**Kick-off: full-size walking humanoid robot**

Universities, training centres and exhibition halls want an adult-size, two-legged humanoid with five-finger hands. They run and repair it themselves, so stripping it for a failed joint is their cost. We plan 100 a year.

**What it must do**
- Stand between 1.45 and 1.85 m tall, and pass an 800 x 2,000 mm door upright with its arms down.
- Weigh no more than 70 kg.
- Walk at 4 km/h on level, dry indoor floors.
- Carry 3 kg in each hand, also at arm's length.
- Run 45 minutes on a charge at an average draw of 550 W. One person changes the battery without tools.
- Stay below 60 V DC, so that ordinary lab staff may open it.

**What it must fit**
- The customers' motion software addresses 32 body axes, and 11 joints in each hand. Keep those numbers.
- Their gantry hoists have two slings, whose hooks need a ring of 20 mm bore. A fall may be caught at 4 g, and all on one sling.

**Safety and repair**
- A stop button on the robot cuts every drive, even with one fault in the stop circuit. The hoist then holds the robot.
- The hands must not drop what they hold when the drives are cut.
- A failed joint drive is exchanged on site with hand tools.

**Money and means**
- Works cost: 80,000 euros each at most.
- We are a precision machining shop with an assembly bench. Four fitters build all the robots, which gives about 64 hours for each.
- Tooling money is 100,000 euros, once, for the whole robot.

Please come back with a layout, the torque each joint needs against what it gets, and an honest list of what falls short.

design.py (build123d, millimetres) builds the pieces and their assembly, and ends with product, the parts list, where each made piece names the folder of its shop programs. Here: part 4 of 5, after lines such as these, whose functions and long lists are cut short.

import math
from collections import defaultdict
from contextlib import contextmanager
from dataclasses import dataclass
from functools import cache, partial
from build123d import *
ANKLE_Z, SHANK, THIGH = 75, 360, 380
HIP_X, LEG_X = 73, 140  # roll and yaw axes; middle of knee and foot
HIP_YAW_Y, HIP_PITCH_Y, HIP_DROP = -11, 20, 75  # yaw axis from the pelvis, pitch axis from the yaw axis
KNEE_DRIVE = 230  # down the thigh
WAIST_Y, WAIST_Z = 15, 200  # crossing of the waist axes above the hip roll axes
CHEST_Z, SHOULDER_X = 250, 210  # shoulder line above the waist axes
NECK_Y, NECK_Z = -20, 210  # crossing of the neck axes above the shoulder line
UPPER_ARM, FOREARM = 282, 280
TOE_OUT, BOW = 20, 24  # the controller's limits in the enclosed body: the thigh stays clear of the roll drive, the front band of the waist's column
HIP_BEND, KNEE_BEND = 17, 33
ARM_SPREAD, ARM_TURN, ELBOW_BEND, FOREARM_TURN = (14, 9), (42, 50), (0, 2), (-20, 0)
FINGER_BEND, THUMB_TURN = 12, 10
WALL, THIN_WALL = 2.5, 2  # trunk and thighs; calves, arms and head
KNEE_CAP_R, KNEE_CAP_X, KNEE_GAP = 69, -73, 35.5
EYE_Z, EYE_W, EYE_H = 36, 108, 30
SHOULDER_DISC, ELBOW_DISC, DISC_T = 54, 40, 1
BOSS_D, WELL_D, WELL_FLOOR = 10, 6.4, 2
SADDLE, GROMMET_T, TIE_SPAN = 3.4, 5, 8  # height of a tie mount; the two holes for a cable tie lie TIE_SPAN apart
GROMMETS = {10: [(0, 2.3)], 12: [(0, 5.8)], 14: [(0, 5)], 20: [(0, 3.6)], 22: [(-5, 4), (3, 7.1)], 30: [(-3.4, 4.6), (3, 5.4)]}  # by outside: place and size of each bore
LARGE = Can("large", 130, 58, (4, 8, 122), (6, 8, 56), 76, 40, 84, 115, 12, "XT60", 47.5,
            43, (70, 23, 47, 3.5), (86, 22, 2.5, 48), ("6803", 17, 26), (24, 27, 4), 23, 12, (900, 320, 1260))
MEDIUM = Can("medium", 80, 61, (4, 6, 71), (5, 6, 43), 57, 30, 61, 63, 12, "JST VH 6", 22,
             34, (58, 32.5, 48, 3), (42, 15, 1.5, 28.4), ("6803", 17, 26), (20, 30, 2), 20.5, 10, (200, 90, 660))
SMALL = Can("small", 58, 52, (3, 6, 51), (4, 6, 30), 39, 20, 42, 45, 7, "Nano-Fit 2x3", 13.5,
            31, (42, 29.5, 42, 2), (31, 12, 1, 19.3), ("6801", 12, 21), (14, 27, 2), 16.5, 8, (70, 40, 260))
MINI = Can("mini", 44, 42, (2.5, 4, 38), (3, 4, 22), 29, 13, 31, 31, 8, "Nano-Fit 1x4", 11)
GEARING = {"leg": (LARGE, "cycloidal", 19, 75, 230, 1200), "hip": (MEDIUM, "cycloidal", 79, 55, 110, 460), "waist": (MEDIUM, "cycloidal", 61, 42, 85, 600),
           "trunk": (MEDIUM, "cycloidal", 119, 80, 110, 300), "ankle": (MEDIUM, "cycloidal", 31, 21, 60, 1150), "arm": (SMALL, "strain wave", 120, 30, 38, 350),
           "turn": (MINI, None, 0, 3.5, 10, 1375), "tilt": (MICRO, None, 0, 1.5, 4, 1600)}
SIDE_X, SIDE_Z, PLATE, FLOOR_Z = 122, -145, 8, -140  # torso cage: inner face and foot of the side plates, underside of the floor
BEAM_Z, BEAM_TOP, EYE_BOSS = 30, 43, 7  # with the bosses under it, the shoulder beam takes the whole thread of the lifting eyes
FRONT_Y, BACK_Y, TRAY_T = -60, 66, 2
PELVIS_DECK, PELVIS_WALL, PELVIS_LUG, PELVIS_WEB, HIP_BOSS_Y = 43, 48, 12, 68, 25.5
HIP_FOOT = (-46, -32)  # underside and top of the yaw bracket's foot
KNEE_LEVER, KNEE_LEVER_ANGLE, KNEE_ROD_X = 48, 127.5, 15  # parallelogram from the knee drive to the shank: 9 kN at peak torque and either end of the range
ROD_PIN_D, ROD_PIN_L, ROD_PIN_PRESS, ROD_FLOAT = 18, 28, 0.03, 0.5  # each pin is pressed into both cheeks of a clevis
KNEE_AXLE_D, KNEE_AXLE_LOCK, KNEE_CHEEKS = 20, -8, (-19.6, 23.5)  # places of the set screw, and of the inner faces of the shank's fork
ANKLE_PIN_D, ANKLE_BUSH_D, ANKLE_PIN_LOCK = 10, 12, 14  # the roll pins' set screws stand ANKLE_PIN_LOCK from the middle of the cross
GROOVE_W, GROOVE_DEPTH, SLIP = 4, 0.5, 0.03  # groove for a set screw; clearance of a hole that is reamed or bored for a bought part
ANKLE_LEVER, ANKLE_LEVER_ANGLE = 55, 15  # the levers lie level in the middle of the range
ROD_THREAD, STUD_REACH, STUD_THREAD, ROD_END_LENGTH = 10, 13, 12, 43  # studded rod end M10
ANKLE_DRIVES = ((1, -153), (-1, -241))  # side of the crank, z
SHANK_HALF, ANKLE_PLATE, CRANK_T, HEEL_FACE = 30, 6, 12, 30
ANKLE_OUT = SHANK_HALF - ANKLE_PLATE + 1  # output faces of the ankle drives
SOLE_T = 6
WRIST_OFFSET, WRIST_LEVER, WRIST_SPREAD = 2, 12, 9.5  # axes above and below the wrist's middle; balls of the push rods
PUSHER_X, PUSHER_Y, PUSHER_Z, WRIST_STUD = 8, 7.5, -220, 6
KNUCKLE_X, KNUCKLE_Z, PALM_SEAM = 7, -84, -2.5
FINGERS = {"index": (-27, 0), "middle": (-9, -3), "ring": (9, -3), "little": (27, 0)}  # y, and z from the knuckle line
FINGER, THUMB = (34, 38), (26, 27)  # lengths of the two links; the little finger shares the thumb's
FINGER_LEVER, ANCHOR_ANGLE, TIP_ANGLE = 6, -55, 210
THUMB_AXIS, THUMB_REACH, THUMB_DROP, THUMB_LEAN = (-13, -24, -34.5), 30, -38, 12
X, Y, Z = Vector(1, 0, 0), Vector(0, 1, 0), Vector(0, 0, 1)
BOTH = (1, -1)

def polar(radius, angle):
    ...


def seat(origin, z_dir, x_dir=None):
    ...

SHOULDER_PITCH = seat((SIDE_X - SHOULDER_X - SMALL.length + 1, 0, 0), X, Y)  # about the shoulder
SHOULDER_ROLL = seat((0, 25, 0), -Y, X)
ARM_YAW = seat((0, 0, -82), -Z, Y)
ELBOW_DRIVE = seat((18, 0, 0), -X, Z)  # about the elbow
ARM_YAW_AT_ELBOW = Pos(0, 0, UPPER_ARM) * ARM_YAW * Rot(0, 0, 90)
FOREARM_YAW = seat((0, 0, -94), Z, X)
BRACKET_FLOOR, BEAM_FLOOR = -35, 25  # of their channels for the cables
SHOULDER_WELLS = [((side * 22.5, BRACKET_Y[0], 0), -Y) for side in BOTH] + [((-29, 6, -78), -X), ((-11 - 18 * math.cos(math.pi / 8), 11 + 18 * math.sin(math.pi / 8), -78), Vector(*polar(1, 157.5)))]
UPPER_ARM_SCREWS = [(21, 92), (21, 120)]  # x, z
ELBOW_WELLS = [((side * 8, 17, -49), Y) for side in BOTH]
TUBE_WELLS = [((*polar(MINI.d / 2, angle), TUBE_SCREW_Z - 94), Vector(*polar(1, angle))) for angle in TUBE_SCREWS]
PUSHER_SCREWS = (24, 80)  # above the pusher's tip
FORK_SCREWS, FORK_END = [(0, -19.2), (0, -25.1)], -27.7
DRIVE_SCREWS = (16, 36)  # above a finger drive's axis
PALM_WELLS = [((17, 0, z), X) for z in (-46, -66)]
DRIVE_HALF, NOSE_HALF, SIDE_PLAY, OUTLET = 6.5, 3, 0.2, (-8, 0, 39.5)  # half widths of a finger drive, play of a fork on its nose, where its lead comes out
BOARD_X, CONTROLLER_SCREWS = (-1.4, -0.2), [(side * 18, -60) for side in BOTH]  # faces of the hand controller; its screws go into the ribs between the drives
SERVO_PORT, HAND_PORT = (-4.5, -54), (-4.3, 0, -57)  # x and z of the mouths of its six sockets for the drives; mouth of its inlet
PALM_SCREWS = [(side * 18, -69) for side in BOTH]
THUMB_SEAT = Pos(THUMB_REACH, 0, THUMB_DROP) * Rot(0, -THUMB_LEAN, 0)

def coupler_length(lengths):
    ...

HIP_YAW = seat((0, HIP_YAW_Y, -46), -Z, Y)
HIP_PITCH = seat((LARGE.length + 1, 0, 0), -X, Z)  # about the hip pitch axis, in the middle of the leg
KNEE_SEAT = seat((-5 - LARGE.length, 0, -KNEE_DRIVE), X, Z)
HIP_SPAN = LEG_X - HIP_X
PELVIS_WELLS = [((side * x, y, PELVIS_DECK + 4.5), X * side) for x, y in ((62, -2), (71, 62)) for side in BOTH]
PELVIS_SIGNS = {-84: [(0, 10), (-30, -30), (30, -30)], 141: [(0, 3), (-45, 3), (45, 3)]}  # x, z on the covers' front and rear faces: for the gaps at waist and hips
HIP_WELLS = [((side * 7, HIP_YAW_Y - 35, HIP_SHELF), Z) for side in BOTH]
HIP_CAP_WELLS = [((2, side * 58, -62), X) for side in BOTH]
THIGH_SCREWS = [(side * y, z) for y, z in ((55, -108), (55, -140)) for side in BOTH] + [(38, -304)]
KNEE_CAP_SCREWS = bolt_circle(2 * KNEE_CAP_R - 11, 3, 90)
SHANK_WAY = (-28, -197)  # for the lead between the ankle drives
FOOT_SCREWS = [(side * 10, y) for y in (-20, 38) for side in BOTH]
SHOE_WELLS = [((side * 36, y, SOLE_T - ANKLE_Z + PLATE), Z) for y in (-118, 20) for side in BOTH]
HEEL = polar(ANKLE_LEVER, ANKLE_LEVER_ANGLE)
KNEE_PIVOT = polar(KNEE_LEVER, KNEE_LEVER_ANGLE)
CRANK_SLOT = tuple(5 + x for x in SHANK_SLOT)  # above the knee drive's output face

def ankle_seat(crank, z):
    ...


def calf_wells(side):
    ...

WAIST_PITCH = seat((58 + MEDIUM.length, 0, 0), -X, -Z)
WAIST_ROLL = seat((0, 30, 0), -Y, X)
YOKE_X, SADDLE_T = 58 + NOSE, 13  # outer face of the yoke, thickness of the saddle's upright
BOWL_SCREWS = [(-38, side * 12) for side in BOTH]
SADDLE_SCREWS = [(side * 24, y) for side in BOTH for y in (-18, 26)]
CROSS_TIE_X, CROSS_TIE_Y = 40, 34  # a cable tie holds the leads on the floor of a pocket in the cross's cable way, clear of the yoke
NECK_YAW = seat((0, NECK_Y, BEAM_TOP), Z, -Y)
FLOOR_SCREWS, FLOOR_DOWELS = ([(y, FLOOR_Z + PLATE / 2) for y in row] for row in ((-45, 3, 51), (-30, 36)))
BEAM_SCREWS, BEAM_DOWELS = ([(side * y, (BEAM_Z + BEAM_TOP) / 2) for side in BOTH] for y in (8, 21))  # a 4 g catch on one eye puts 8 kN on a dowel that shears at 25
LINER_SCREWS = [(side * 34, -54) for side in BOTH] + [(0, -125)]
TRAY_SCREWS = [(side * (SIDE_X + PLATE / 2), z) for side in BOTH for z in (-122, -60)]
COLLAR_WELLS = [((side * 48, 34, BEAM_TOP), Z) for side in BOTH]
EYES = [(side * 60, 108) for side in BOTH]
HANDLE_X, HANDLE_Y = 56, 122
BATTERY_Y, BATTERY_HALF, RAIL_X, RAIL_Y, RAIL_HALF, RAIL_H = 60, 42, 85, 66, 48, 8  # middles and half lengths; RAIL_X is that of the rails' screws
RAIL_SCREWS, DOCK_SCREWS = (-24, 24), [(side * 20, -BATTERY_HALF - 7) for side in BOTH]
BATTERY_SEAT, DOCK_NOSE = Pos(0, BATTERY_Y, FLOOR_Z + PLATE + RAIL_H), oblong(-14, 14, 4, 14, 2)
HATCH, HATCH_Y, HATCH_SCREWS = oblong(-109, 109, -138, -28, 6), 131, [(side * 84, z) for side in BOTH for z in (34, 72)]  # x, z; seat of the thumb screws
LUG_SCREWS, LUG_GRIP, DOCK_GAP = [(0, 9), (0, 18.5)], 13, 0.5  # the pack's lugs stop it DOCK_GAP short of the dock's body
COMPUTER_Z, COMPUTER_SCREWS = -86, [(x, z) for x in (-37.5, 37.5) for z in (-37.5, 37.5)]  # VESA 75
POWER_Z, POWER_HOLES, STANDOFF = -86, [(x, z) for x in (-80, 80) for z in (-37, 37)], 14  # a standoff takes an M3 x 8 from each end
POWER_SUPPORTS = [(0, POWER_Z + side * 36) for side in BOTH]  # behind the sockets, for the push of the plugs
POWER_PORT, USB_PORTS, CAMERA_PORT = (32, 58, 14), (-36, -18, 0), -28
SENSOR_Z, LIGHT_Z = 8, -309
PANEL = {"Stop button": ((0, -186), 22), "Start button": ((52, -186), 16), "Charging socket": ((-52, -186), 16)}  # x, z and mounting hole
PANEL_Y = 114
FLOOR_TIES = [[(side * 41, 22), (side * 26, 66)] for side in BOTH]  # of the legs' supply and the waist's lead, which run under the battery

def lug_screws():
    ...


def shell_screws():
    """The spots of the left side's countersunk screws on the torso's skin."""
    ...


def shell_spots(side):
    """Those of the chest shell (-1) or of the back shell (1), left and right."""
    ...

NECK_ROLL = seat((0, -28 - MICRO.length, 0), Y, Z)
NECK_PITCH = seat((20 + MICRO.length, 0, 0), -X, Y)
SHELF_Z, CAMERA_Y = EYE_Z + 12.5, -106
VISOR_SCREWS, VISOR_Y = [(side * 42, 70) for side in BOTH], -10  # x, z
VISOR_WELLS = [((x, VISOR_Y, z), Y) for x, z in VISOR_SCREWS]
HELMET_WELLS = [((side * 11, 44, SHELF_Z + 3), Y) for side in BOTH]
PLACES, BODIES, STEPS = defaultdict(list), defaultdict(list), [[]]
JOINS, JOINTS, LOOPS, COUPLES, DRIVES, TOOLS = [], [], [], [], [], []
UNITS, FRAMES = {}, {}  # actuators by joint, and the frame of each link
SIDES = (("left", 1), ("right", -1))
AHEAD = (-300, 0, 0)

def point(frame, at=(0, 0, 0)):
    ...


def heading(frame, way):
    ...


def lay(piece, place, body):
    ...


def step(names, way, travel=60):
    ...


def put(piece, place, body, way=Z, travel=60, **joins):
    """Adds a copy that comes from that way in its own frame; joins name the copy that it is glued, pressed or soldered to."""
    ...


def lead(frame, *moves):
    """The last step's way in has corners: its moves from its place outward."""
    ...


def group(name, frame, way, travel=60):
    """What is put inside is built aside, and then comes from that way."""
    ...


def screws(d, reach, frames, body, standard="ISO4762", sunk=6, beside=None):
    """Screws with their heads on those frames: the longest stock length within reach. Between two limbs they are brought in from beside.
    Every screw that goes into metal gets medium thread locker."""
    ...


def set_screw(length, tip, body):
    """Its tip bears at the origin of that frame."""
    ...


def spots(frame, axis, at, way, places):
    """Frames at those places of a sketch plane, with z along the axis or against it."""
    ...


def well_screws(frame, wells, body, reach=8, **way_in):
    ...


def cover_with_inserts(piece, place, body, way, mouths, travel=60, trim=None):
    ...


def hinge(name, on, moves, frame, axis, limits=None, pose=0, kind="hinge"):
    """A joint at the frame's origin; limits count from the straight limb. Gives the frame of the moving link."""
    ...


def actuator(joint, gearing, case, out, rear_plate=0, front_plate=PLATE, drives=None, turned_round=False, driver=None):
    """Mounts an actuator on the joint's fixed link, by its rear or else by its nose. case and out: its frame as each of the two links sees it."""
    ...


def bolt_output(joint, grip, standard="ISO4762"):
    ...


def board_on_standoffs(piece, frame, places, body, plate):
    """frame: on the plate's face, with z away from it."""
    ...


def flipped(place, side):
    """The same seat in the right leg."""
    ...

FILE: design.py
def lay_leg(hand, side):
    roll_link, yaw_link, thigh_link, shank_link, crank_link, rod_link = (f"{hand} {n}" for n in ("hip roll link", "hip yaw link", "thigh", "shank", "knee crank", "knee rod"))
    out, roll = X * side, FRAMES[roll_link]
    yaw = hinge(f"{hand} hip yaw", roll_link, yaw_link, roll * Pos(0, HIP_YAW_Y, -HIP_DROP), Z * side, (-40, TOE_OUT))
    pitch = yaw * Pos(side * HIP_SPAN, HIP_PITCH_Y, 0)
    thigh = hinge(f"{hand} hip pitch", yaw_link, thigh_link, pitch, -X, (-40, 100), HIP_BEND)
    shank = hinge(f"{hand} knee", thigh_link, shank_link, thigh * Pos(0, 0, -THIGH), X, (-5, 110), KNEE_BEND)
    crank = hinge(crank_link, thigh_link, crank_link, thigh * Pos(0, 0, -KNEE_DRIVE), X, pose=KNEE_BEND) * seat((-5 * side, 0, 0), out, (0, *KNEE_PIVOT))
    eye = shank * Pos(side * KNEE_ROD_X, *KNEE_PIVOT)
    hinge(rod_link, shank_link, rod_link, eye, X)
    LOOPS.append({"between": [rod_link, crank_link], "at": point(crank, (KNEE_LEVER, 0, sum(CRANK_SLOT) / 2)), "axis": heading(thigh, X)})

    with group(f"{hand} hip", roll, -Y):
        put("Hip roll bracket", roll, roll_link)
        actuator(f"{hand} hip yaw", "waist", roll * HIP_YAW, roll * HIP_YAW, rear_plate=11)
    bolt_output(f"{hand} hip roll", PELVIS_WALL - 1 - HIP_BOSS_Y)
    with group(f"{hand} thigh", yaw, -Z):
        put("Thigh beam", thigh * Rot(0, 0, 90 - 90 * side), thigh_link)
        actuator(f"{hand} hip pitch", "leg", thigh * flipped(HIP_PITCH, side), pitch * flipped(HIP_PITCH, side), turned_round=True)
        put(f"{hand.capitalize()} hip yaw bracket", yaw, yaw_link, -out)
        bolt_output(f"{hand} hip pitch", 14)
    bolt_output(f"{hand} hip yaw", 10)
    actuator(crank_link, "leg", thigh * flipped(KNEE_SEAT, side), crank * Pos(0, 0, -LARGE.length), drives={"joint": f"{hand} knee"}, driver="Knee")
    link = seat(eye.position, heading(thigh, out), heading(thigh, Z))
    with group(f"{hand} crank and rod", crank, Z):
        crank_copy = put(f"{hand.capitalize()} knee crank", crank * Rot(0, 0, 90 - 90 * side), crank_link)
        with group(rod_link, link, -X):
            rod_copy = put("Knee rod", link, rod_link)
            for x in (0, THIGH - KNEE_DRIVE):
                put("Rod bush", link * Pos(x, 0, 0), rod_link, press=rod_copy)
        put("Rod pin", crank * Pos(KNEE_LEVER, 0, CRANK_SLOT[1] + PLATE - ROD_PIN_L), crank_link, press=crank_copy)
    bolt_output(crank_link, 8)

    axle = thigh * seat((0, 0, -THIGH), out)
    put("Knee spacer", axle * Pos(0, 0, 2), thigh_link)
    with group(f"{hand} lower leg", thigh, -Z):
        shank_beam = put(f"{hand.capitalize()} shank beam", shank, shank_link)
        for x, way in zip(KNEE_CHEEKS, (-out, out)):
            put("Knee bush", shank * seat(out * x, way), shank_link, press=shank_beam)
            lead(shank, way * -14, Y * 50)
        lay_ankle(hand, side, shank_beam)
    put("Knee axle", axle, thigh_link, travel=70)
    set_screw(12, thigh * seat((KNEE_AXLE_LOCK * side, 0, GROOVE_DEPTH - KNEE_AXLE_D / 2 - THIGH), -Z), thigh_link)
    put("Rod pin", link * Pos(0, 0, -ROD_FLOAT - PLATE), shank_link, press=shank_beam)  # with a shim in the clevis while it is pressed


def lay_ankle(hand, side, shank_beam):
    shank_link, cross_link, foot_link = (f"{hand} {n}" for n in ("shank", "ankle cross", "foot"))
    shank, lean = FRAMES[shank_link], KNEE_BEND - HIP_BEND
    cross = hinge(f"{hand} ankle pitch", shank_link, cross_link, shank * Pos(0, 0, -SHANK), -X, (-30, 60), lean)  # toes up counts positive
    foot = hinge(f"{hand} ankle roll", cross_link, foot_link, cross, Y, (-25, 25))
    locks = spots(cross, "z", ANKLE_PIN_D / 2 - GROOVE_DEPTH, 1, [(0, k * ANKLE_PIN_LOCK) for k in (-1, 1, 0)])
    for way in BOTH:
        put("Ankle bush", cross * seat((way * 13, 0, 0), X * way), shank_link, -Z, press=shank_beam)
        lead(cross, X * -12 * way, Z * -40)
    with group(foot_link, foot, -Z):
        block = put("Ankle block", foot, foot_link)
        for way in BOTH:
            put("Ankle bush", foot * seat((0, way * 21, 0), Y * way), foot_link, -Z, press=block)
            lead(foot, Y * -12 * way, Z * 30)
        put("Ankle cross", cross, cross_link)
        for way, lock in zip((-1, 1), locks):
            put("Ankle roll pin", cross * seat((0, 0, 0), Y * way), cross_link, travel=70)
            set_screw(6, lock, cross_link)
        plate = put("Foot plate", foot, foot_link, -Z)
        screws(5, 12, spots(foot, "z", SOLE_T + 5 - ANKLE_Z, -1, FOOT_SCREWS), foot_link)
        put("Sole", foot * Pos(0, 0, -ANKLE_Z), foot_link, -Z, glue=plate)
        put("Shoe", foot, foot_link)
        lead(foot, Z * 8.3, Y * 17 + Z * 12, Z * 80)  # over the heel post, and forward
        well_screws(foot, SHOE_WELLS, foot_link)
    put("Ankle pitch pin", cross * seat((0, 0, 0), X * side), cross_link)
    set_screw(6, locks[2], cross_link)
    axes = f"{hand} ankle pitch", f"{hand} ankle roll"
    for k, (way, z) in enumerate(ANKLE_DRIVES):
        crank_link = f"{hand} {('upper', 'lower')[k]} ankle crank"
        out, (rated, peak) = X * (way * side), GEARING["ankle"][3:5]
        gain = (2, 2 * (HEEL_FACE + STUD_REACH) / ANKLE_LEVER)[k]  # both drives work on each axis
        crank = hinge(crank_link, shank_link, crank_link, shank * Pos(0, 0, z), -X, pose=lean) * seat(out * ANKLE_OUT, out, (0, *HEEL))
        actuator(crank_link, "ankle", shank * flipped(ankle_seat(way, z), side), crank * Pos(0, 0, -MEDIUM.length), front_plate=ANKLE_PLATE,
                 drives={"joint": axes[k], "with": axes[1 - k], "rated": round(rated * gain), "peak": round(peak * gain)})
        put("Ankle crank", crank, crank_link)
        bolt_output(crank_link, 6)
    for k, (way, z) in enumerate(ANKLE_DRIVES):
        crank_link, rod_link = (f"{hand} {('upper', 'lower')[k]} ankle {n}" for n in ("crank", "rod"))
        out = X * (way * side)
        studs = UNITS[crank_link]["out"] * Pos(ANKLE_LEVER, 0, MEDIUM.length + CRANK_T), foot * seat(out * HEEL_FACE + (0, *HEEL), out)
        top, bottom = (point(stud, Z * STUD_REACH) for stud in studs)
        down = (bottom - top).normalized()
        across = down.cross(heading(shank, out)).cross(down)
        with group(rod_link, shank, out):
            put(("Long ankle rod", "Short ankle rod")[k], seat(top + down * ROD_END_LENGTH, down), rod_link)
            for ball, along, stud, body in ((top, down, studs[0], crank_link), (bottom, -down, studs[1], foot_link)):
                put("Jam nut", seat(ball + along * ROD_END_LENGTH, along), rod_link, -Z)
                step([lay("Rod end", seat(ball, along, across), rod_link), lay("Rod end stud", stud, body)], -along)
        hinge(rod_link, crank_link, rod_link, Pos(top), down, kind="ball")
        LOOPS.append({"between": [rod_link, foot_link], "at": bottom, "axis": heading(shank, out), "type": "ball"})

def cover_leg(hand, side):
    thigh_link, shank_link, out, name = f"{hand} thigh", f"{hand} shank", X * side, hand.capitalize()
    thigh, shank, hip_screws = FRAMES[thigh_link], FRAMES[shank_link], [at[1:] for at, _ in HIP_CAP_WELLS]
    put("Hip hood", FRAMES[roll_link := f"{hand} hip roll link"], roll_link, -Y)
    well_screws(FRAMES[roll_link], HIP_WELLS, roll_link, sunk=60)
    for way, half in ((1, "left"), (-1, "right")):
        put(f"Calf cover {half} half", shank, shank_link, X * way)
        well_screws(shank, calf_wells(way), shank_link, sunk=40, beside=AHEAD)
    cover_with_inserts(f"{name} hip cover", thigh, thigh_link, out, spots(thigh, "x", 2 * side, -side, hip_screws), 90, f"{name} hip rim")
    screws(3, 12, spots(thigh, "x", -6 * side, -side, hip_screws), thigh_link, sunk=20, beside=AHEAD)
    covers = [cover_with_inserts(f"{name} thigh outer cover", thigh, thigh_link, out, spots(thigh, "x", 2 * side, -side, THIGH_SCREWS), 90),
              put(f"{name} thigh inner cover", thigh, thigh_link, -out, 110)]
    screws(3, 25, spots(thigh, "x", -20 * side, -side, THIGH_SCREWS), thigh_link, sunk=60, beside=AHEAD)
    cap = thigh * seat((side * (KNEE_CAP_X + 3), 0, -KNEE_DRIVE), -out, Y * -side)
    put("Knee drive cap", cap, thigh_link)
    screws(2.2, 6.5, spots(cap, "z", 1.5, 1, KNEE_CAP_SCREWS), thigh_link, "TAPPING")
    for way, cover in zip((side, -side), covers):
        put("Joint disc", thigh * seat((way * 45.4, 0, -THIGH), X * way), thigh_link, glue=cover)  # all discs lie on peelable tape


def lay_torso():
    yoke = FRAMES["waist yoke"]
    cross = hinge("waist pitch", "waist yoke", "waist cross", yoke, X, (-30, BOW))
    saddle = hinge("waist roll", "waist cross", "torso", cross, Y, (-40, 40))
    FRAMES["chest"] = chest = saddle * Pos(0, -WAIST_Y, CHEST_Z)
    with group("waist", yoke, Z):
        cover_with_inserts("Waist bowl", yoke, "waist yoke", Z, spots(yoke, "z", -134, 1, BOWL_SCREWS))
        put("Waist yoke", yoke, "waist yoke")
        screws(3, 14, spots(yoke, "z", -124, 1, BOWL_SCREWS), "waist yoke")
    bolt_output("waist yaw", 32)
    actuator("waist pitch", "trunk", yoke * WAIST_PITCH, cross * WAIST_PITCH * Rot(0, 0, 90))
    put("Waist cross", cross, "waist cross", -X)
    bolt_output("waist pitch", 11)
    actuator("waist roll", "trunk", cross * WAIST_ROLL, saddle * WAIST_ROLL, rear_plate=PLATE)
    put("Waist saddle", saddle, "torso", -Y)
    bolt_output("waist roll", 11)
    with group("floor", chest, Z):
        floor = put("Torso floor", chest * Pos(0, 0, FLOOR_Z), "torso")
        for side in BOTH:
            rail = chest * Pos(side * RAIL_X, RAIL_Y, FLOOR_Z + PLATE) * Rot(0, 0, 90 - 90 * side)
            put("Battery rail", rail, "torso")
            screws(4, 14, spots(rail, "z", -PLATE, -1, [(0, y) for y in RAIL_SCREWS]), "torso")
        put("Battery dock", chest * BATTERY_SEAT, "torso")
        screws(3, 12, spots(chest * BATTERY_SEAT, "z", 6 - RAIL_H, 1, DOCK_SCREWS), "torso")
    screws(6, 12, spots(saddle, "z", CHEST_Z + FLOOR_Z + 4, 1, SADDLE_SCREWS), "torso", "ISO7380")
    for hand, side in SIDES:
        with group(f"{hand} side", chest, X * side):
            put(f"{hand.capitalize()} side plate", chest, "torso")
            shoulder = chest * Rot(0, 0, 90 - 90 * side) * Pos(SHOULDER_X, 0, 0)
            link = hinge(f"{hand} shoulder pitch", "torso", f"{hand} shoulder link", shoulder, -X * side, (-110, 160))
            actuator(f"{hand} shoulder pitch", "arm", shoulder * SHOULDER_PITCH, link * SHOULDER_PITCH)
        for frame in spots(chest, "x", side * (SIDE_X + PLATE - 16), side, FLOOR_DOWELS):
            put("Pin 4x16", frame, "torso", press=floor)
        screws(4, 12, spots(chest, "x", side * (SIDE_X + PLATE - 4), side, FLOOR_SCREWS), "torso")
    hinge("neck yaw", "torso", "neck post", chest * Pos(0, NECK_Y, NECK_Z), Z, (-155, 155))
    with group("shoulder beam", chest, Z):
        beam = put("Shoulder beam", chest, "torso")
        actuator("neck yaw", "turn", chest * NECK_YAW, chest * NECK_YAW * Rot(0, 0, 180), rear_plate=PLATE)
        for eye in EYES:
            put("Lifting eye", chest * Pos(*eye, BEAM_TOP), "torso")
    for hand, side in SIDES:
        for frame in spots(chest, "x", side * (SIDE_X + PLATE - 20), side, BEAM_DOWELS):
            put("Pin 6x20", frame, "torso", press=beam)
        screws(5, 16, spots(chest, "x", side * (SIDE_X + PLATE - 5), side, BEAM_SCREWS), "torso")
    tray = chest * seat((0, FRONT_Y, 0), -Y, X)
    with group("tray", tray, Z):
        plate = put("Tray", tray, "torso")
        put("Computer", tray * Pos(0, COMPUTER_Z, TRAY_T), "torso")
        screws(4, 8, spots(tray * Pos(0, COMPUTER_Z), "z", 0, -1, COMPUTER_SCREWS), "torso")
        for frame in spots(tray, "z", 0, -1, POWER_SUPPORTS):
            put("Board support", frame, "torso", glue=plate)
        board_on_standoffs("Power board", chest * seat((0, FRONT_Y, POWER_Z), Y, -X), POWER_HOLES, "torso", TRAY_T)
    screws(3, 8, spots(tray, "z", TRAY_T, 1, TRAY_SCREWS), "torso")
    for hand, side in SIDES:
        mouths = [chest * flipped(seat(*spot), side) * Pos(0, 0, -WALL - 0.3) for spot in shell_screws()]
        cover_with_inserts(f"{hand.capitalize()} armhole liner", chest, "torso", X * side, mouths)
        screws(3, 8, spots(chest, "x", side * (SIDE_X + PLATE + THIN_WALL), side, LINER_SCREWS), "torso", "ISO7380")
    with group("collar", chest, Z):
        collar = put("Collar", chest, "torso")
        put("Chest camera", chest * Pos(0, -120, SENSOR_Z), "torso", Y, glue=collar)
    well_screws(chest, COLLAR_WELLS, "torso", sunk=140)


def lay_head():
    neck = FRAMES["neck post"]
    cross = hinge("neck roll", "neck post", "neck cross", neck, Y, (-20, 20))
    head = hinge("neck pitch", "neck cross", "head", cross, X, (-30, 20))
    put("Neck post", neck, "neck post")
    bolt_output("neck yaw", 5)
    actuator("neck roll", "tilt", neck * NECK_ROLL, cross * NECK_ROLL, front_plate=5)
    put("Neck cross", cross, "neck cross", Y)
    bolt_output("neck roll", 10)
    with group("head", head, X):
        put("Head frame", head, "head")
        actuator("neck pitch", "tilt", head * NECK_PITCH, cross * NECK_PITCH, front_plate=5, turned_round=True)
    bolt_output("neck pitch", 10)


def cover_head():
    head = FRAMES["head"]
    put("Helmet", head, "head", Vector(0, 0.5, 1).normalized(), 200)
    well_screws(head, HELMET_WELLS, "head")
    put("Head camera", head * Pos(0, CAMERA_Y, EYE_Z), "head", -Y)
    screws(3, 10, spots(head, "z", SHELF_Z + 6, 1, [(side * 10, CAMERA_Y + 19) for side in BOTH]), "head")
    cover_with_inserts("Visor", head, "head", -Y, spots(head, "y", VISOR_Y, 1, VISOR_SCREWS), 120)
    well_screws(head, VISOR_WELLS, "head", sunk=80)


def lay_arm(hand, side):
    link_name, bracket_link, upper_link, elbow_link, fore_link = (f"{hand} {n}" for n in ("shoulder link", "shoulder", "upper arm", "elbow link", "forearm"))
    link, k, half_turn = FRAMES[link_name], side < 0, Rot(0, 0, 90 - 90 * side)
    bracket = hinge(f"{hand} shoulder roll", link_name, bracket_link, link, -Y, (-33, 187), ARM_SPREAD[k])
    upper = hinge(f"{hand} arm yaw", bracket_link, upper_link, bracket * Pos(0, 0, -UPPER_ARM) * half_turn, Z * side, (-170, 170), ARM_TURN[k])
    elbow = hinge(f"{hand} elbow", upper_link, elbow_link, upper, -X, (-130, 130), ELBOW_BEND[k])
    fore = hinge(f"{hand} forearm yaw", elbow_link, fore_link, elbow * half_turn, Z * side, (-170, 170), FOREARM_TURN[k])
    put("Shoulder link", link, link_name, X)
    bolt_output(f"{hand} shoulder pitch", 19)
    actuator(f"{hand} shoulder roll", "arm", link * SHOULDER_ROLL, bracket * SHOULDER_ROLL, rear_plate=PLATE)
    with group(bracket_link, bracket, -Y):
        put("Shoulder bracket", bracket, bracket_link)
        actuator(f"{hand} arm yaw", "arm", bracket * ARM_YAW, upper * ARM_YAW_AT_ELBOW, rear_plate=PLATE)
    bolt_output(f"{hand} shoulder roll", 4)
    put("Upper arm beam", upper, upper_link, -Z)
    bolt_output(f"{hand} arm yaw", 12)
    actuator(f"{hand} elbow", "arm", upper * ELBOW_DRIVE, elbow * ELBOW_DRIVE, rear_plate=7, driver="Elbow")
    with group(fore_link, elbow, -X):
        spine = put("Forearm spine", fore, fore_link)
        actuator(f"{hand} forearm yaw", "turn", fore * FOREARM_YAW, elbow * FOREARM_YAW, rear_plate=6, turned_round=True)
        put("Elbow bracket", elbow, elbow_link)
        bolt_output(f"{hand} forearm yaw", 6)
    bolt_output(f"{hand} elbow", 4)
    lay_wrist(hand, side, spine)


def cover_arm(hand, side):
    bracket_link, upper_link, elbow_link = (f"{hand} {n}" for n in ("shoulder", "upper arm", "elbow link"))
    bracket, upper, elbow = FRAMES[bracket_link], FRAMES[upper_link], FRAMES[elbow_link]
    for way, half, wells in ((-1, "front", SHOULDER_WELLS[:2]), (1, "rear", SHOULDER_WELLS[2:])):
        cover = put(f"Shoulder {half} cover", bracket, bracket_link, Y * way)
        well_screws(bracket, wells, bracket_link, sunk=12 if way > 0 else 20, beside=heading(bracket, Y * 200 * way))
        disc = put("Shoulder disc", bracket * seat(Y * 49.4 * way, Y * way), bracket_link, glue=cover)  # the front one peels off to show the cover's screws
        put("Hand sign", bracket * seat(Y * (49.4 + DISC_T) * way, Y * way), bracket_link, glue=disc)
    cover_with_inserts("Upper arm front cover", upper, upper_link, -Y, spots(upper, "y", -16, 1, UPPER_ARM_SCREWS), 40)
    put("Upper arm rear cover", upper, upper_link, Y, 40)
    screws(3, 40, spots(upper, "y", 16 + WELL_FLOOR, 1, UPPER_ARM_SCREWS), upper_link)
    for way, half, well in zip(BOTH, ("outer", "inner"), ELBOW_WELLS):
        cover = put(f"Elbow {half} cover", elbow, elbow_link, X * way)
        well_screws(elbow, [well], elbow_link)
        put("Joint disc", elbow * seat(X * 44.4 * way, X * way), elbow_link, glue=cover)


def lay_wrist(hand, side, spine):
    fore_link, cross_link, hand_link = (f"{hand} {n}" for n in ("forearm", "wrist cross", "hand"))
    fore, axes = FRAMES[fore_link], (f"{hand} wrist roll", f"{hand} wrist pitch")
    FRAMES[f"{hand} palm"] = wrist = fore * Pos(0, 0, -FOREARM)
    hinge(axes[0], fore_link, cross_link, wrist * Pos(0, 0, WRIST_OFFSET), Y, (-50, 50))
    hinge(axes[1], cross_link, hand_link, wrist * Pos(0, 0, -WRIST_OFFSET), -X * side, (-35, 35))
    put("Wrist cross", wrist, cross_link, -Z)
    put("Pin 3x14", wrist * seat((0, -7, WRIST_OFFSET), Y), fore_link, press=spine)
    fork = put("Wrist fork", wrist, hand_link, -Z)
    put("Pin 3x14", wrist * seat((-7, 0, -WRIST_OFFSET), X), hand_link, -Z, press=fork)
    for k, way in enumerate(BOTH):
        pusher_link, rod_link = (f"{hand} wrist {n} {k + 1}" for n in ("pusher", "link"))
        tip = fore * Pos(PUSHER_X, way * PUSHER_Y, PUSHER_Z)
        studs = tip * Rot(180, 0, 0), wrist * seat((WRIST_LEVER, way * (WRIST_SPREAD - WRIST_STUD), 0), Y * way)
        top, bottom = (point(stud, Z * WRIST_STUD) for stud in studs)
        up = (top - bottom).normalized()
        with group(pusher_link, fore, Y * way):
            step(cylinder := [lay("Wrist cylinder", tip, fore_link), lay("Wrist cylinder rod", tip, pusher_link)], Z)
            step([lay("Wrist link", seat(bottom, up, heading(fore, Y).cross(up)), rod_link), lay("Wrist link stud", studs[0], pusher_link),
                  lay("Wrist link stud", studs[1], hand_link)], heading(fore, -Z))
        screws(3, 8, spots(tip, "x", -4 - PUSHER_X, -1, [(0, z) for z in PUSHER_SCREWS]), fore_link)
        hinge(pusher_link, fore_link, pusher_link, tip * Pos(0, 0, 30), Z, kind="slide")
        hinge(rod_link, pusher_link, rod_link, Pos(top), up, kind="ball")
        LOOPS.append({"between": [rod_link, hand_link], "at": bottom, "axis": heading(fore, Y), "type": "ball"})
        DRIVES.append({"joint": axes[k], "with": axes[1 - k], "by": cylinder, "rated": 2.5, "peak": (6, 4.7)[k], "speed": 240})
        UNITS[axes[k]] = {"case": tip, "sockets": cylinder[0]}
    holds = [mount("Forearm spine", fore, (-4, 0, z), -X, -Z, 2.3) for z in (-160, -215)]
    wire_arm(hand, side)
    wired = last_put()
    tube = put("Forearm cover", fore, fore_link, -Z)
    well_screws(fore, TUBE_WELLS, fore_link)
    put("Cuff", fore, fore_link, -Z, glue=tube)
    with group(hand_link, wrist, X):
        lay_hand(hand, side, wrist)
        wire_fingers(hand, side)
    for head in spots(wrist, "x", 12.5, 1, FORK_SCREWS):
        screws(3, 12, [head], hand_link)
    wire_wrist(hand, side, holds, wired)
    put(f"{hand.capitalize()} palm cover", wrist, hand_link, -X)
    screws(2.2, 9.5, spots(wrist, "x", 17, 1, PALM_SCREWS), hand_link, "TAPPING")
    put("Hand back", wrist, hand_link, X)
    well_screws(wrist, PALM_WELLS, hand_link, 5)
    TOOLS.append({"on": latest("Palm frame"), "at": point(wrist, (-15, 0, -70)), "payload_kg": 3})


def tip_bend(lengths, bend):
    """How far the coupler bends the tip when the knuckle bends."""
    anchor = Vector(polar(FINGER_LEVER, ANCHOR_ANGLE + bend)) + (0, lengths[0])
    opening = math.acos((anchor.length**2 + FINGER_LEVER**2 - coupler_length(lengths) ** 2) / (2 * anchor.length * FINGER_LEVER))
    return TIP_ANGLE - math.degrees(math.atan2(anchor.Y, anchor.X) + opening)


def finger_drive(joint, case, hub, fixed, moving, way):
    step(parts := [lay("Finger drive", case, fixed), lay("Finger drive hub", hub, moving)], heading(case, way))
    DRIVES.append({"joint": joint, "by": parts, "rated": 0.5, "peak": 0.8, "speed": 120})
    UNITS[joint] = {"case": case, "sockets": parts[0]}


def lay_finger(name, knuckle, on, lengths):
    size, link_name, tip_name, coupler_name = "Long" if lengths is FINGER else "Short", f"{name} link", f"{name} tip", f"{name} coupler"
    link = hinge(name, on, link_name, knuckle, Y, (0, 80), FINGER_BEND)
    middle = link * Pos(0, 0, -lengths[0])
    tip = hinge(tip_name, link_name, tip_name, middle, Y, pose=tip_bend(lengths, FINGER_BEND))
    anchor, pin = (spots(frame, "y", 3.2, 1, [polar(FINGER_LEVER, angle)])[0] for frame, angle in ((knuckle, ANCHOR_ANGLE), (tip, TIP_ANGLE)))
    hinge(coupler_name, on, coupler_name, anchor, Z)
    LOOPS.append({"between": [coupler_name, tip_name], "at": pin.position, "axis": heading(tip, Y)})
    finger_drive(name, knuckle, link, on, link_name, Z)
    put(f"{size} coupler", seat(anchor.position, heading(tip, Y), pin.position - anchor.position), coupler_name)
    with group(tip_name, tip, -Y):
        put("Pin 2x8", pin * Pos(0, 0, -6.6), tip_name, glue=put(f"{size} finger tip", tip, tip_name))
    copy = put(f"{size} finger link", link, link_name, X)
    put("Finger key", link, link_name, Y, glue=copy)
    put("Pin 3x16", middle * seat((0, -8, 0), Y), link_name, glue=copy)


def lay_hand(hand, side, palm):
    hand_link, base_link, (x, y, z) = f"{hand} hand", f"{hand} thumb base", THUMB_AXIS
    put("Palm frame", palm, hand_link)
    for finger, (across, down) in FINGERS.items():
        knuckle = palm * Pos(KNUCKLE_X, side * across, KNUCKLE_Z + down)
        with group(f"{hand} {finger} finger", palm, -X):
            lay_finger(f"{hand} {finger}", knuckle, hand_link, THUMB if finger == "little" else FINGER)
        screws(2, 8, spots(knuckle, "x", 10, 1, [(0, up) for up in DRIVE_SCREWS]), hand_link)
    put("Hand controller", palm, hand_link, -X)
    screws(2, 6, spots(palm, "x", BOARD_X[0], -1, CONTROLLER_SCREWS), hand_link)
    swing = palm * seat((x, side * y, z), Y * side, X)
    base = hinge(f"{hand} thumb swing", hand_link, base_link, palm * Pos(x, side * y, z) * Rot(0, 0, -90 * side), -Z * side, (0, 90), THUMB_TURN)
    with group(f"{hand} thumb and swing drive", palm, -X):
        copy = put("Thumb base", base, base_link)
        with group(f"{hand} thumb", base * THUMB_SEAT, -Z):
            lay_finger(f"{hand} thumb", base * THUMB_SEAT, base_link, THUMB)
        screws(2, 6, spots(base * THUMB_SEAT, "x", 9, 1, [(0, up) for up in DRIVE_SCREWS]), base_link)
        finger_drive(f"{hand} thumb swing", swing, base * Rot(90, 0, 0), hand_link, base_link, X)
        put("Finger key", base * Rot(90, 0, 0), base_link, Y, glue=copy)
    screws(2, 12, spots(swing, "x", 15, 1, [(0, up) for up in DRIVE_SCREWS]), hand_link)


def cover_pelvis():
    pelvis = FRAMES["pelvis"]
    covers = [put("Pelvis front cover", pelvis, "pelvis", -Y), put("Pelvis rear cover", pelvis, "pelvis", Y)]
    well_screws(pelvis, PELVIS_WELLS, "pelvis", sunk=30)
    for cover, (y, places) in zip(covers, PELVIS_SIGNS.items()):
        for frame in spots(pelvis, "y", y, math.copysign(1, y), places):
            put("Hand sign", frame, "pelvis", glue=cover)


def cover_torso():
    chest = FRAMES["chest"]
    with group("chest", chest, -Y):
        band = put("Front band", chest, "torso", Y, glue=put("Chest shell", chest, "torso"))
        put("Light bar", chest * Pos(0, -120, LIGHT_Z), "torso", Y, glue=band)
    with group("back", chest, Y):
        put("Rear band", chest, "torso", -Y, glue=put("Back shell", chest, "torso"))
        for name, ((x, z), d) in PANEL.items():
            panel = chest * seat((x, PANEL_Y, z), Y)
            put(name, panel, "torso")
            put(f"Panel nut M{d}", panel * Pos(0, 0, -WALL), "torso", -Z)
    screws(3, 8, [chest * seat(*spot) for side in BOTH for spot in shell_spots(side)], "torso", "ISO10642")
    handle = chest * seat((0, HANDLE_Y, FLOOR_Z + PLATE / 2), Y, X)
    put("Handle", handle, "torso")
    screws(5, 30, spots(handle, "z", 20, 1, [(side * HANDLE_X, 0) for side in BOTH]), "torso")
    with group("battery", chest, Y, 180):
        put("Battery", chest * BATTERY_SEAT, "torso")
        for side in BOTH:
            put("Battery lug", chest * BATTERY_SEAT * Pos(side * RAIL_X, 0, 0), "torso", Y)
        screws(4, 20, spots(chest * BATTERY_SEAT, "y", BATTERY_HALF + LUG_GRIP, 1, lug_screws()), "torso")
        put("Battery hatch", chest, "torso", Y)
        screws(3, 8, spots(chest * BATTERY_SEAT, "y", BATTERY_HALF + WELL_FLOOR, 1, HATCH_SCREWS), "torso", sunk=30)
    for side in BOTH:
        put("Thumb screw", chest * seat((side * RAIL_X, HATCH_Y, FLOOR_Z + PLATE + RAIL_H / 2), Y), "torso")


# ================================================================ wiring
# Supply and CAN run from drive to drive; each hop is a harness of its own, and crosses its joint through the drive's hollow shaft.
# Each leg has two chains: a light one for hip roll and yaw, and a heavy feed on XT60 plugs for hip pitch and knee, whose board fuses the ankles.
HARNESSES, FEED, FEED_BUNDLE, LEG_BUNDLE = [], (12, 25), 5.3, 4.5  # FEED: AWG and amps without end
# AWG of supply and of CAN, amps without end, wires and contacts for each pole. All are fine-stranded with PTFE, which slides on itself and on the tubes
GAUGES = {"leg": (18, 22, 12, 2), "waist": (20, 22, 10, 2), "arm": (20, 26, 8, 2), "mini": (22, 26, 4, 1), "light": (24, 26, 2, 1)}
CAN_PAIR = (1, "CANH", "yellow"), (2, "CANL", "green")

# Free lengths between the ends and holds of each harness
CUTS = {
    "hip roll lead": [70], "hip yaw lead": [123, 50], "hip pitch lead": [190, 67, 160, 126, 20], "knee lead": [40, 160, 158, 20],
    "hip pitch lead tails": [27, 40], "left knee lead tails": [16, 40], "right knee lead tails": [45, 38],
    "upper ankle lead": [204, 158, 115], "lower ankle lead": [120, 60],
    "waist roll lead": [58, 50, 170], "waist pitch lead": [50, 150], "waist yaw lead": [110, 232], "pelvis lead": [105], "leg supply": [45, 50, 225, 263, 317],
    "battery lead": [110], "computer lead": [125], "bus cable": [90], "chest camera cable": [130], "head camera cable": [255, 145],
    "neck yaw lead": [102], "neck roll lead": [176, 90], "neck pitch lead": [65, 29, 65], "stop button lead": [98, 150], "start button lead": [100, 130], "light bar lead": [50, 225],
    "shoulder pitch lead": [88], "shoulder roll lead": [110, 65, 33], "arm yaw lead": [140, 57], "elbow lead": [170, 85], "forearm yaw lead": [160, 100],
    "first cylinder lead": [26], "second cylinder lead": [28], "hand lead": [75, 60, 115, 55],
    **{f"{finger} lead": [17] for finger in FINGERS}, "thumb swing lead": [28], "thumb lead": [45], "charging socket lead": [100, 130],
}


def latest(piece):
    return f"{piece}-{len(PLACES[piece])}"


def on_board(piece, ref):
    return {"board": f"{piece}-1", "ref": ref, "keyed": "label"}


def on_unit(copy, by, frame, at, out, row):
    return {"on": copy, "by": by, "at": point(frame, at), "out": heading(frame, out), "row": heading(frame, row), "keyed": "label"}


def plug(joint, side, signal=False):
    """The socket of a drive on that side of its own x; a large drive has a second pair for the CAN bus. The plug's housing goes on after the wires are threaded."""
    unit = UNITS[joint]
    if "can" not in unit:
        return on_unit(unit["sockets"], "JST PH 4", unit["case"], (side * 3.4, 0, 90), Z, Y)
    if not unit["can"].housing:
        return on_unit(unit["sockets"], unit["can"].plug, unit["case"], (side * unit["can"].plug_at, 0, -3), -Z, Y) | {"fitted_in_place": True}
    lying = {"out": heading(unit["case"], X * -side)} if unit["can"] is LARGE else {}
    return {"board": unit["sockets"], "ref": f"J{1 + (side < 0) + 2 * signal}", "fitted_in_place": True, "keyed": "label", **lying}


def via(frame, *points, side=1):
    return [point(frame, (side * x, y, z)) for x, y, z in points]


def shaft_way(joint, side, aside=0):
    """From that socket round into the hollow shaft, and out at the output."""
    can = UNITS[joint]["can"]
    r, rise = can.plug_at / 2, {MEDIUM: 14, SMALL: 12, MINI: 11}.get(can, 7)
    turn = [(12, aside, -3), (4, aside, -2), (-1, aside, 6)] if can is LARGE else [(r, aside, -rise - r), (0, aside, -rise)]
    return via(UNITS[joint]["case"], *turn, (0, aside, can.length), side=side)


def tie(piece, frame, at, along):
    return {"tie": latest(piece), "at": point(frame, at), "along": heading(frame, along)}


def body_of(copy):
    return next(body for body, names in BODIES.items() if copy in names)


def mount(piece, frame, at, normal, along, bundle, way=Z):
    """A tie mount stuck on a face, and the tie on it."""
    place, host = frame * seat(at, normal, along), latest(piece)
    put("Tie mount", place, body_of(host), way, glue=host)
    return tie("Tie mount", place, (0, 0, SADDLE + bundle / 2 + 0.1), X)


def grommet(piece, d, mouth, *moves):
    """A slit grommet pressed into a bore; gives the hold in each of its holes."""
    host = latest(piece)
    copy = put(f"Grommet {d}", mouth, body_of(host), press=host)  # drawn as it sits, squeezed
    if moves:
        lead(mouth, *moves)
    return [{"by": copy, "at": point(mouth, (0, y, -GROMMET_T / 2)), "along": heading(mouth, Z)} for y, _ in GROMMETS[d]]


def pad(piece, frame, at, along):
    """Cloth tape holds the bundle on a face."""
    return {"by": "tape", "on": latest(piece), "at": point(frame, at), "along": heading(frame, along)}


def last_put():
    return STEPS[-1][-1]["put"][-1]


def cuts(name, hand):
    return CUTS.get(name) or CUTS[f"{hand} {name}"]


def harness(name, start, route, end, hand="", cover="twisted", after=None, dressed=(), **conductors):
    """Laid after the latest step of the order, unless another is named. dressed: the two ends or holds between which it is bent to shape by hand."""
    holds, lengths = {}, iter(cuts(name, hand))
    run = ["a", next(lengths)]
    for item in route:
        if isinstance(item, dict):
            holds[key := f"hold {len(holds) + 1}"] = item
            run += [key, next(lengths)]
        else:
            run.append(item)
    run.append("b")
    marks, covered = sorted({run.index(key) for key in ("a", *dressed, "b")}), {"cover": cover} if cover and "wires" in conductors else {}
    runs = [{"via": run[i : k + 1], **covered, **({"dressed": True} if (run[i], run[k]) == dressed else {})} for i, k in zip(marks, marks[1:])]
    HARNESSES.append({"name": f"{hand} {name}".strip().capitalize(), "after": after or last_put(), "ends": {"a": start, "b": end}, "holds": holds, "runs": runs, **conductors})


def breakout(frame, at, along):
    return {"at": point(frame, at), "along": heading(frame, along)}


def feed(name, hand, start, route, joint, aside, bus_start, cover, supply="VBUS", bus_pin=0, dressed=()):
    """The heavy pair through a large drive's shaft. The CAN pair comes from a plug of its own, joins it at a breakout, and leaves it at the drive."""
    wires = pair(("GND", supply), *FEED) + [[net, f"c.{pin + bus_pin}", f"d.{pin}", f"AWG22 PTFE flex {colour}", 0.05] for pin, net, colour in CAN_PAIR]
    harness(name, start, [*route, shaft_way(joint, 1, aside)[-1], breakout(UNITS[joint]["case"], (1, aside, 4), (0.3, 0, -1))], plug(joint, 1), hand, cover,
            dressed=dressed, wires=wires)
    laid = HARNESSES[-1]
    joins, leaves = (key for key, hold in laid["holds"].items() if hold.keys() == {"at", "along"})
    laid["ends"] |= {"c": bus_start, "d": plug(joint, 1, True)}
    laid["runs"] += [{"via": [a, length, b], "cover": "twisted"} for a, length, b in zip(("c", leaves), cuts(f"{name} tails", hand), (joins, "d"))]


def bus(gauge, supply="VBUS", number="", all_in=None):
    """Supply and CAN; where a lead shows, its wires are all in one colour and carry markers."""
    heavy, light, amps, count = GAUGES[gauge]
    nets = [(supply, "VBUS", heavy, "red", amps / count)] * count + [("GND", "GND", heavy, "black", amps / count)] * count
    nets += [(f"CANH{number}", "CANH", light, "yellow", 0.05), (f"CANL{number}", "CANL", light, "green", 0.05)]
    return [[net if source == net else f"{source}>{net}", f"a.{pin}", f"b.{pin}", f"AWG{size} PTFE flex {all_in or colour}", load]
            for pin, (source, net, size, colour, load) in enumerate(nets, 1)]


def pair(nets, size, amps):
    return [[net, f"a.{pin}", f"b.{pin}", f"AWG{size} PTFE flex {'black' if net == 'GND' else 'red'}", amps] for pin, net in enumerate(nets, 1)]


def usb(d, kind="USB cable"):
    return [{"kind": kind, "d": d, "from": "a", "to": "b", "amps": 0.5}]


def wire_leg(hand, side):
    hop, name = partial(harness, hand=hand, wires=bus("leg")), hand.capitalize()
    pelvis, roll, yaw, thigh, shank = (FRAMES[link] for link in ("pelvis", *(f"{hand} {n}" for n in ("hip roll link", "hip yaw link", "thigh", "shank"))))
    j1, j2, j3, j4, j5, j6 = (f"{hand} {n}" for n in ("hip roll", "hip yaw", "hip pitch", "knee crank", "upper ankle crank", "lower ankle crank"))
    hop("hip roll lead", on_board("Pelvis board", "J3" if side > 0 else "J5"), via(pelvis, (14, 114, 0), (24, 126, -3), (42, 132, 0), side=side), plug(j1, -side),
        wires=bus("leg", f"V{hand.upper()}HIP"))
    narrow, wide = grommet("Hip roll bracket", 30, roll * seat((0, 31, 0), -Y, Z * side))
    hop("hip yaw lead", plug(j1, side), [*via(pelvis, (86, 132, 0), (HIP_X + 2.9, 122, 0), (HIP_X + 2.9, 47, 0), side=side), narrow, *via(roll, (3, 13, -9), side=side)], plug(j2, 1))
    feed("hip pitch lead", hand, on_board("Pelvis board", "J4" if side > 0 else "J6"),
         [*via(pelvis, (23, 100, -10), (27, 116, -20), (44, 130, -16), (62, 131, -6), (HIP_X - 2.5, 116, 0), (HIP_X - 2.5, 47, 0), side=side), wide, *via(roll, (-2, 2, 0), side=side),
          breakout(roll, (0, HIP_YAW_Y, -28), -Z), shaft_way(j2, -1)[-1], *via(yaw, (4, 3, -50), (19, 13, -61), (34, 23, -56), side=side),
          *grommet(f"{name} hip yaw bracket", 12, yaw * seat((side * 38, HIP_PITCH_Y + 6, HIP_FOOT[0]), -Z, X), Z * 8, Y * -90),
          *via(yaw, (42, HIP_PITCH_Y + 1, -7), side=side)], j3, 0, plug(j2, -1), "braid", f"V{hand.upper()}>VBUS", 4)
    feed("knee lead", hand, plug(j3, -1), [*via(thigh, (64, 11, -7), side=side), breakout(thigh, (side * 65, 22, -22), -Z), *via(thigh, (64, 22, -66), (30, 24, -110), side=side),
                                         mount("Thigh beam", thigh, (side * 2, 22, -158), X * side, -Z, FEED_BUNDLE),
                                         *via(thigh, (24, 20, -190), (30, 12, -216), (15, 6, -229), side=side)], j4, -2.7 * side, plug(j3, -1, True), "twisted", dressed=("hold 2", "hold 3"))
    hop("upper ankle lead", plug(j4, -1), [*shaft_way(j4, -1, 2.5 * side), *via(thigh, (15, -4, -232), (28, 3, -245), (22, 10, -275), side=side),
                                          mount("Thigh beam", thigh, (side * 2, 8, -325), X * side, -Z, LEG_BUNDLE), *via(shank, (6.5, -19, 0), side=side),
                                          mount(f"{name} shank beam", shank, (0, -21, -64), -Y, -Z, LEG_BUNDLE), *via(shank, (-16, -34, -92), (-42, -30, -110), (-55, -12, -126), side=side)],
        plug(j5, -1), dressed=("a", "hold 1"), wires=bus("leg", "VOUT"))
    hop("lower ankle lead", plug(j5, 1), [*via(shank, (-55, -10, -183), (-48, -25, -195), side=side),
                                         *grommet(f"{name} shank beam", 14, shank * seat((side * SHANK_HALF, *SHANK_WAY), X * side)),
                                         *via(shank, (48, -25, -199), (55, -10, -211), side=side)], plug(j6, -1), cover="braid")


def under_battery(side, bundle):
    return [tie("Torso floor", FRAMES["chest"], (*at, FLOOR_Z + PLATE + bundle / 2 + 0.1), Y) for at in FLOOR_TIES[side < 0]]


def wire_waist():
    pelvis, yoke, cross, chest = (FRAMES[link] for link in ("pelvis", "waist yoke", "waist cross", "chest"))
    narrow, wide = grommet("Waist yoke", 22, yoke * seat((YOKE_X, 0, -78), X, -Z))
    harness("waist roll lead", on_board("Power board", "J3"), [*under_battery(-1, 3.9), *via(chest, (-24, 94, -146)), *via(cross, (-24, 86, 45), (-22, 66, 4))],
            plug("waist roll", -1), wires=bus("waist", "VWAIST", 1))
    harness("waist pitch lead", plug("waist roll", 1), [*via(cross, (33, 57, 1)), tie("Waist cross", cross, (CROSS_TIE_X + 2, CROSS_TIE_Y, 3.5), -Y), *via(cross, (47, 6, 3.7)),
                                                       *via(yoke, (60, 0, 3.6), (130, 0, 3.6), (142, 0, 12))], plug("waist pitch", -1), wires=bus("waist"))
    harness("waist yaw lead", plug("waist pitch", 1), [*via(yoke, (140, 0, -32), (122, -2, -50), (84, -4, -70)), narrow,
                                                      *via(yoke, (10, -4, -92), (0, -3.6, -125)), *via(pelvis, (0, WAIST_Y - 3.6, -28), (0, WAIST_Y - 12, -40))],
            plug("waist yaw", -1), wires=bus("waist"))
    harness("pelvis lead", plug("waist yaw", 1), via(pelvis, (-6, 52, -44), (-12, 73, -28)), on_board("Pelvis board", "J2"),
            wires=[[net, f"a.{pin + 4}", f"b.{pin}", f"AWG22 PTFE flex {colour}", 0.05] for pin, net, colour in CAN_PAIR])  # no ground: the legs' current has one way back
    harness("leg supply", on_board("Power board", "J2"),
            [*under_battery(1, 7.1), *via(chest, (24, 94, -146)), *via(cross, (22, 88, 40), (6, 78, -8), (30, 60, -14)), tie("Waist cross", cross, (CROSS_TIE_X + 3.7, CROSS_TIE_Y, -1.9), -Y), *via(cross, (47, 6, -2)),
             *via(yoke, (60, 0, -2), (122, 0, -2), (134, 14, -6), (122, 34, -30), (88, 14, -68)), wide,
             *via(yoke, (10, 3, -92), (0, 2, -125)), *via(pelvis, (0, WAIST_Y + 2, -28), (7, 42, -54), (10, 75, -34))],
            on_board("Pelvis board", "J1") | {"fitted_in_place": True}, wires=pair(["GND"] * 3 + ["VDRIVE"] * 3, 14, 13.3))


def wire_torso():
    chest, neck, cross, head = (FRAMES[link] for link in ("chest", "neck post", "neck cross", "head"))
    computer, board = PLACES["Computer"][0], partial(on_board, "Power board")
    ports = [on_unit("Computer-1", "USB-C", computer, (x, 56.5, 14), Y, X) for x in USB_PORTS]
    harness("battery lead", on_unit("Battery dock-1", "solder", chest * BATTERY_SEAT, (0, -BATTERY_HALF - 9, 17), Z, X) | {"pitch": 4.5}, via(chest, (-14, 8, -70), (-46, 6, -57)), board("J1"),
            wires=pair(["GND"] * 3 + ["VBAT"] * 3, 14, 13.3))
    harness("computer lead", board("J7"), via(chest, (58, -18, -34), (52, -30, -6), (40, -60, 0)), on_unit("Computer-1", "JST VH 2", computer, POWER_PORT, Y, X), wires=pair(("+19V", "GND"), 18, 3.4))
    harness("bus cable", ports[2], via(chest, (11, -60, 16)), board("J11") | {"out": heading(chest, Z)}, cables=usb(3.5))
    harness("chest camera cable", ports[0], via(chest, (-46, -72, 16), (-56, -50, 22), (-42, -36, 14), (-28, -54, 8)),
            on_unit("Chest camera-1", "USB-C", PLACES["Chest camera"][0], (CAMERA_PORT, 24.5, 0), Y, X), cables=usb(3))
    harness("head camera cable", ports[1], [*via(chest, (-14, -62, 8), (-4, -30, 16), (-2, NECK_Y, 40), (-2, NECK_Y, 92)), tie("Neck post", neck, (-11.4, -26.5, -31), Z),
                                           *via(head, (-26, -20, -4), (-30, -22, 22), (-28, -46, 36))],
            on_unit("Head camera-1", "JST GH 4", head * Pos(0, CAMERA_Y, EYE_Z), (CAMERA_PORT, 25.5, 0), Y, X) | {"fitted_in_place": True}, cables=usb(2.6, "USB robot cable"))
    for hand, side in SIDES:
        harness("shoulder pitch lead", board("J4" if side > 0 else "J5"), via(chest, (39, -12, -42), (48, 10, -8), side=side),
                plug(f"{hand} shoulder pitch", side), hand, wires=bus("arm", f"V{hand.upper()}", 2 if side > 0 else 3))
    harness("neck yaw lead", board("J6"), via(chest, (-9, -18, -42), (0, -9, 0)), plug("neck yaw", -1), wires=bus("mini", "VNECK", 3))
    harness("neck roll lead", plug("neck yaw", 1), [*shaft_way("neck yaw", 1, 1.8), tie("Neck post", neck, (11.2, -26.5, -31), Z), *via(neck, (19, -36, -14), (20, -58, 4), (9, -74, 9))],
            plug("neck roll", 1), wires=bus("light"))
    harness("neck pitch lead", plug("neck roll", -1), [*shaft_way("neck roll", -1), *grommet("Neck cross", 10, cross * seat((0, -18, 0), Y)), *via(cross, (3, -4, 0)),
                                                      *grommet("Neck cross", 10, cross * seat((10, 0, 0), -X)), *shaft_way("neck pitch", -1)[::-1]],
            plug("neck pitch", -1), wires=bus("light"))


def wire_shells():
    chest, board = FRAMES["chest"], partial(on_board, "Power board")
    for name, ref, nets, size, amps, x in (("Stop button", "J8", ("VON", "STOP1", "VON", "STOP2"), 24, 0.1, 48), ("Start button", "J9", ("VAUX", "VON"), 24, 0.1, 56),
                                           ("Charging socket", "J12", ("VCHARGE", "GND"), 22, 2, -50)):
        across, z = PANEL[name][0]
        harness(f"{name.lower()} lead", board(ref), [pad("Torso floor", chest, (x, 56, FLOOR_Z + PLATE + 1.3), Y), *via(chest, (0.68 * x, 85, -136), (0.8 * x, 76, -156), (across, 68, z + 8))],
                on_unit(f"{name}-1", "solder", chest, (across, PANEL_Y - 26, z), -Y, X) | {"pitch": 4.5}, wires=pair(nets, size, amps))
    harness("light bar lead", board("J10"), [*via(chest, (68, -26, -134)), pad("Torso floor", chest, (64, -51, -141), -Y), *via(chest, (46, -112, -190), (34, -108, -280), (30, -100, -304))],
            on_unit("Light bar-1", "lead", chest, (30, -112, LIGHT_Z), Y, X) | {"pitch": 2}, wires=pair(("+5V", "GND"), 26, 0.06))


def wire_arm(hand, side):
    hop = partial(harness, hand=hand, wires=bus("arm"))
    link, bracket, upper, elbow, fore = (FRAMES[f"{hand} {n}"] for n in ("shoulder link", "shoulder", "upper arm", "elbow link", "forearm"))
    j1, j2, j3, j4, j5, j6, j7 = (f"{hand} {n}" for n in ("shoulder pitch", "shoulder roll", "arm yaw", "elbow", "forearm yaw", "wrist roll", "wrist pitch"))
    hop("shoulder roll lead", plug(j1, -side), [*shaft_way(j1, -side), *grommet("Shoulder link", 20, link * seat((-68, 0, 0), X, Z), Z * 30, X * 60),
                                             *via(link, (-50, 2, 0), (-41, 16, 0), (-39, 27, 0)), pad("Shoulder link", link, (-27, 30.4, 0), X), *via(link, (-21, 44, 0))], plug(j2, -1))
    hop("arm yaw lead", plug(j2, 1), [*shaft_way(j2, 1), *via(bracket, (0, -42, -8), (0, -42, -20)), tie("Shoulder bracket", bracket, (0, BRACKET_FLOOR - 1.9, -36), -Z),
                                     *via(bracket, (0, -29, -54), (0, -17, -59))], plug(j3, -1))
    hop("elbow lead", plug(j3, 1), [*shaft_way(j3, 1), *via(upper, (3, 0, 122), (21, 0, 109)), tie("Upper arm beam", upper, (BEAM_FLOOR + 1.9, 0, 85), -Z),
                                   *via(upper, (27, 0, 34), (37, 0, 22))], plug(j4, 1))
    hop("forearm yaw lead", plug(j4, -1), [*shaft_way(j4, -1), *via(elbow, (-41, 0, -7), (-41, 0, -20), (-38, 0, -38)),
                                         mount("Elbow bracket", elbow, (-15.5, 0, -46), Z, X, 2.5, X), *via(elbow, (-4, 0, -43)), *shaft_way(j5, -1)[::-1]],
        plug(j5, -1), wires=bus("mini", "VOUT", all_in="black"))
    hop = partial(hop, wires=bus("light"))
    hop("first cylinder lead", plug(j5, 1), [], plug(j6, 1))
    hop("second cylinder lead", plug(j6, -1), via(fore, (5, 0, -118)), plug(j7, -1))

def wire_wrist(hand, side, holds, laid_after):
    """The lead is laid before the forearm's cover goes on, and tied to the palm when the hand is there."""
    fore, palm = FRAMES[f"{hand} forearm"], FRAMES[f"{hand} palm"]
    flank, down = Vector(0, side * 13, 3), Vector(0, side * 3, -13)
    relief = mount("Palm frame", palm, (0, side * 17.2, -33.2), flank, down, 2.3) | {"after": last_put()}
    harness("hand lead", plug(f"{hand} wrist pitch", 1),
            [*via(fore, (6, -9, -114), (-6, -6, -120)), *holds, *via(palm, (-5, side * 9, 26), (-3, side * 12, 2), (-1, side * 18, -20)), relief,
             *via(palm, (-7, side * 22, -41), (-15, side * 14, -46), (-12, side * 3, -45))],
            on_unit(latest("Hand controller"), "JST PH 4", palm, HAND_PORT, Z, Y), hand, after=laid_after, wires=bus("light", all_in="black"))


def wire_fingers(hand, side):
    """Each drive comes with its lead: 12 V, ground, and the bus on which it takes its aim and reports its angle."""
    palm, (x, z) = FRAMES[f"{hand} palm"], SERVO_PORT
    wires = [[net, f"a.{pin}", f"b.{pin}", f"AWG30 PTFE flex {colour}", amps] for pin, net, colour, amps in ((1, "GND", "black", 0.3), (2, "+12V", "red", 0.3), (3, "DATA", "white", 0.01))]
    leads = [(finger, y, -X, []) for finger, (y, _) in FINGERS.items()]
    leads += [("thumb swing", 18, Y * side, []), ("thumb", -18, -Z, via(palm, (-12, side * -22, -52), (-14, side * -32, -54)))]
    for name, y, out, route in leads:
        unit = UNITS[f"{hand} {name}"]
        harness(f"{name} lead", on_unit(latest("Hand controller"), "JST SH 3", palm, (x, side * y, z), -X, Y), route,
                on_unit(unit["sockets"], "lead", unit["case"], OUTLET, out, Z if out.Y else Y) | {"pitch": 0.8}, hand, None, wires=wires)
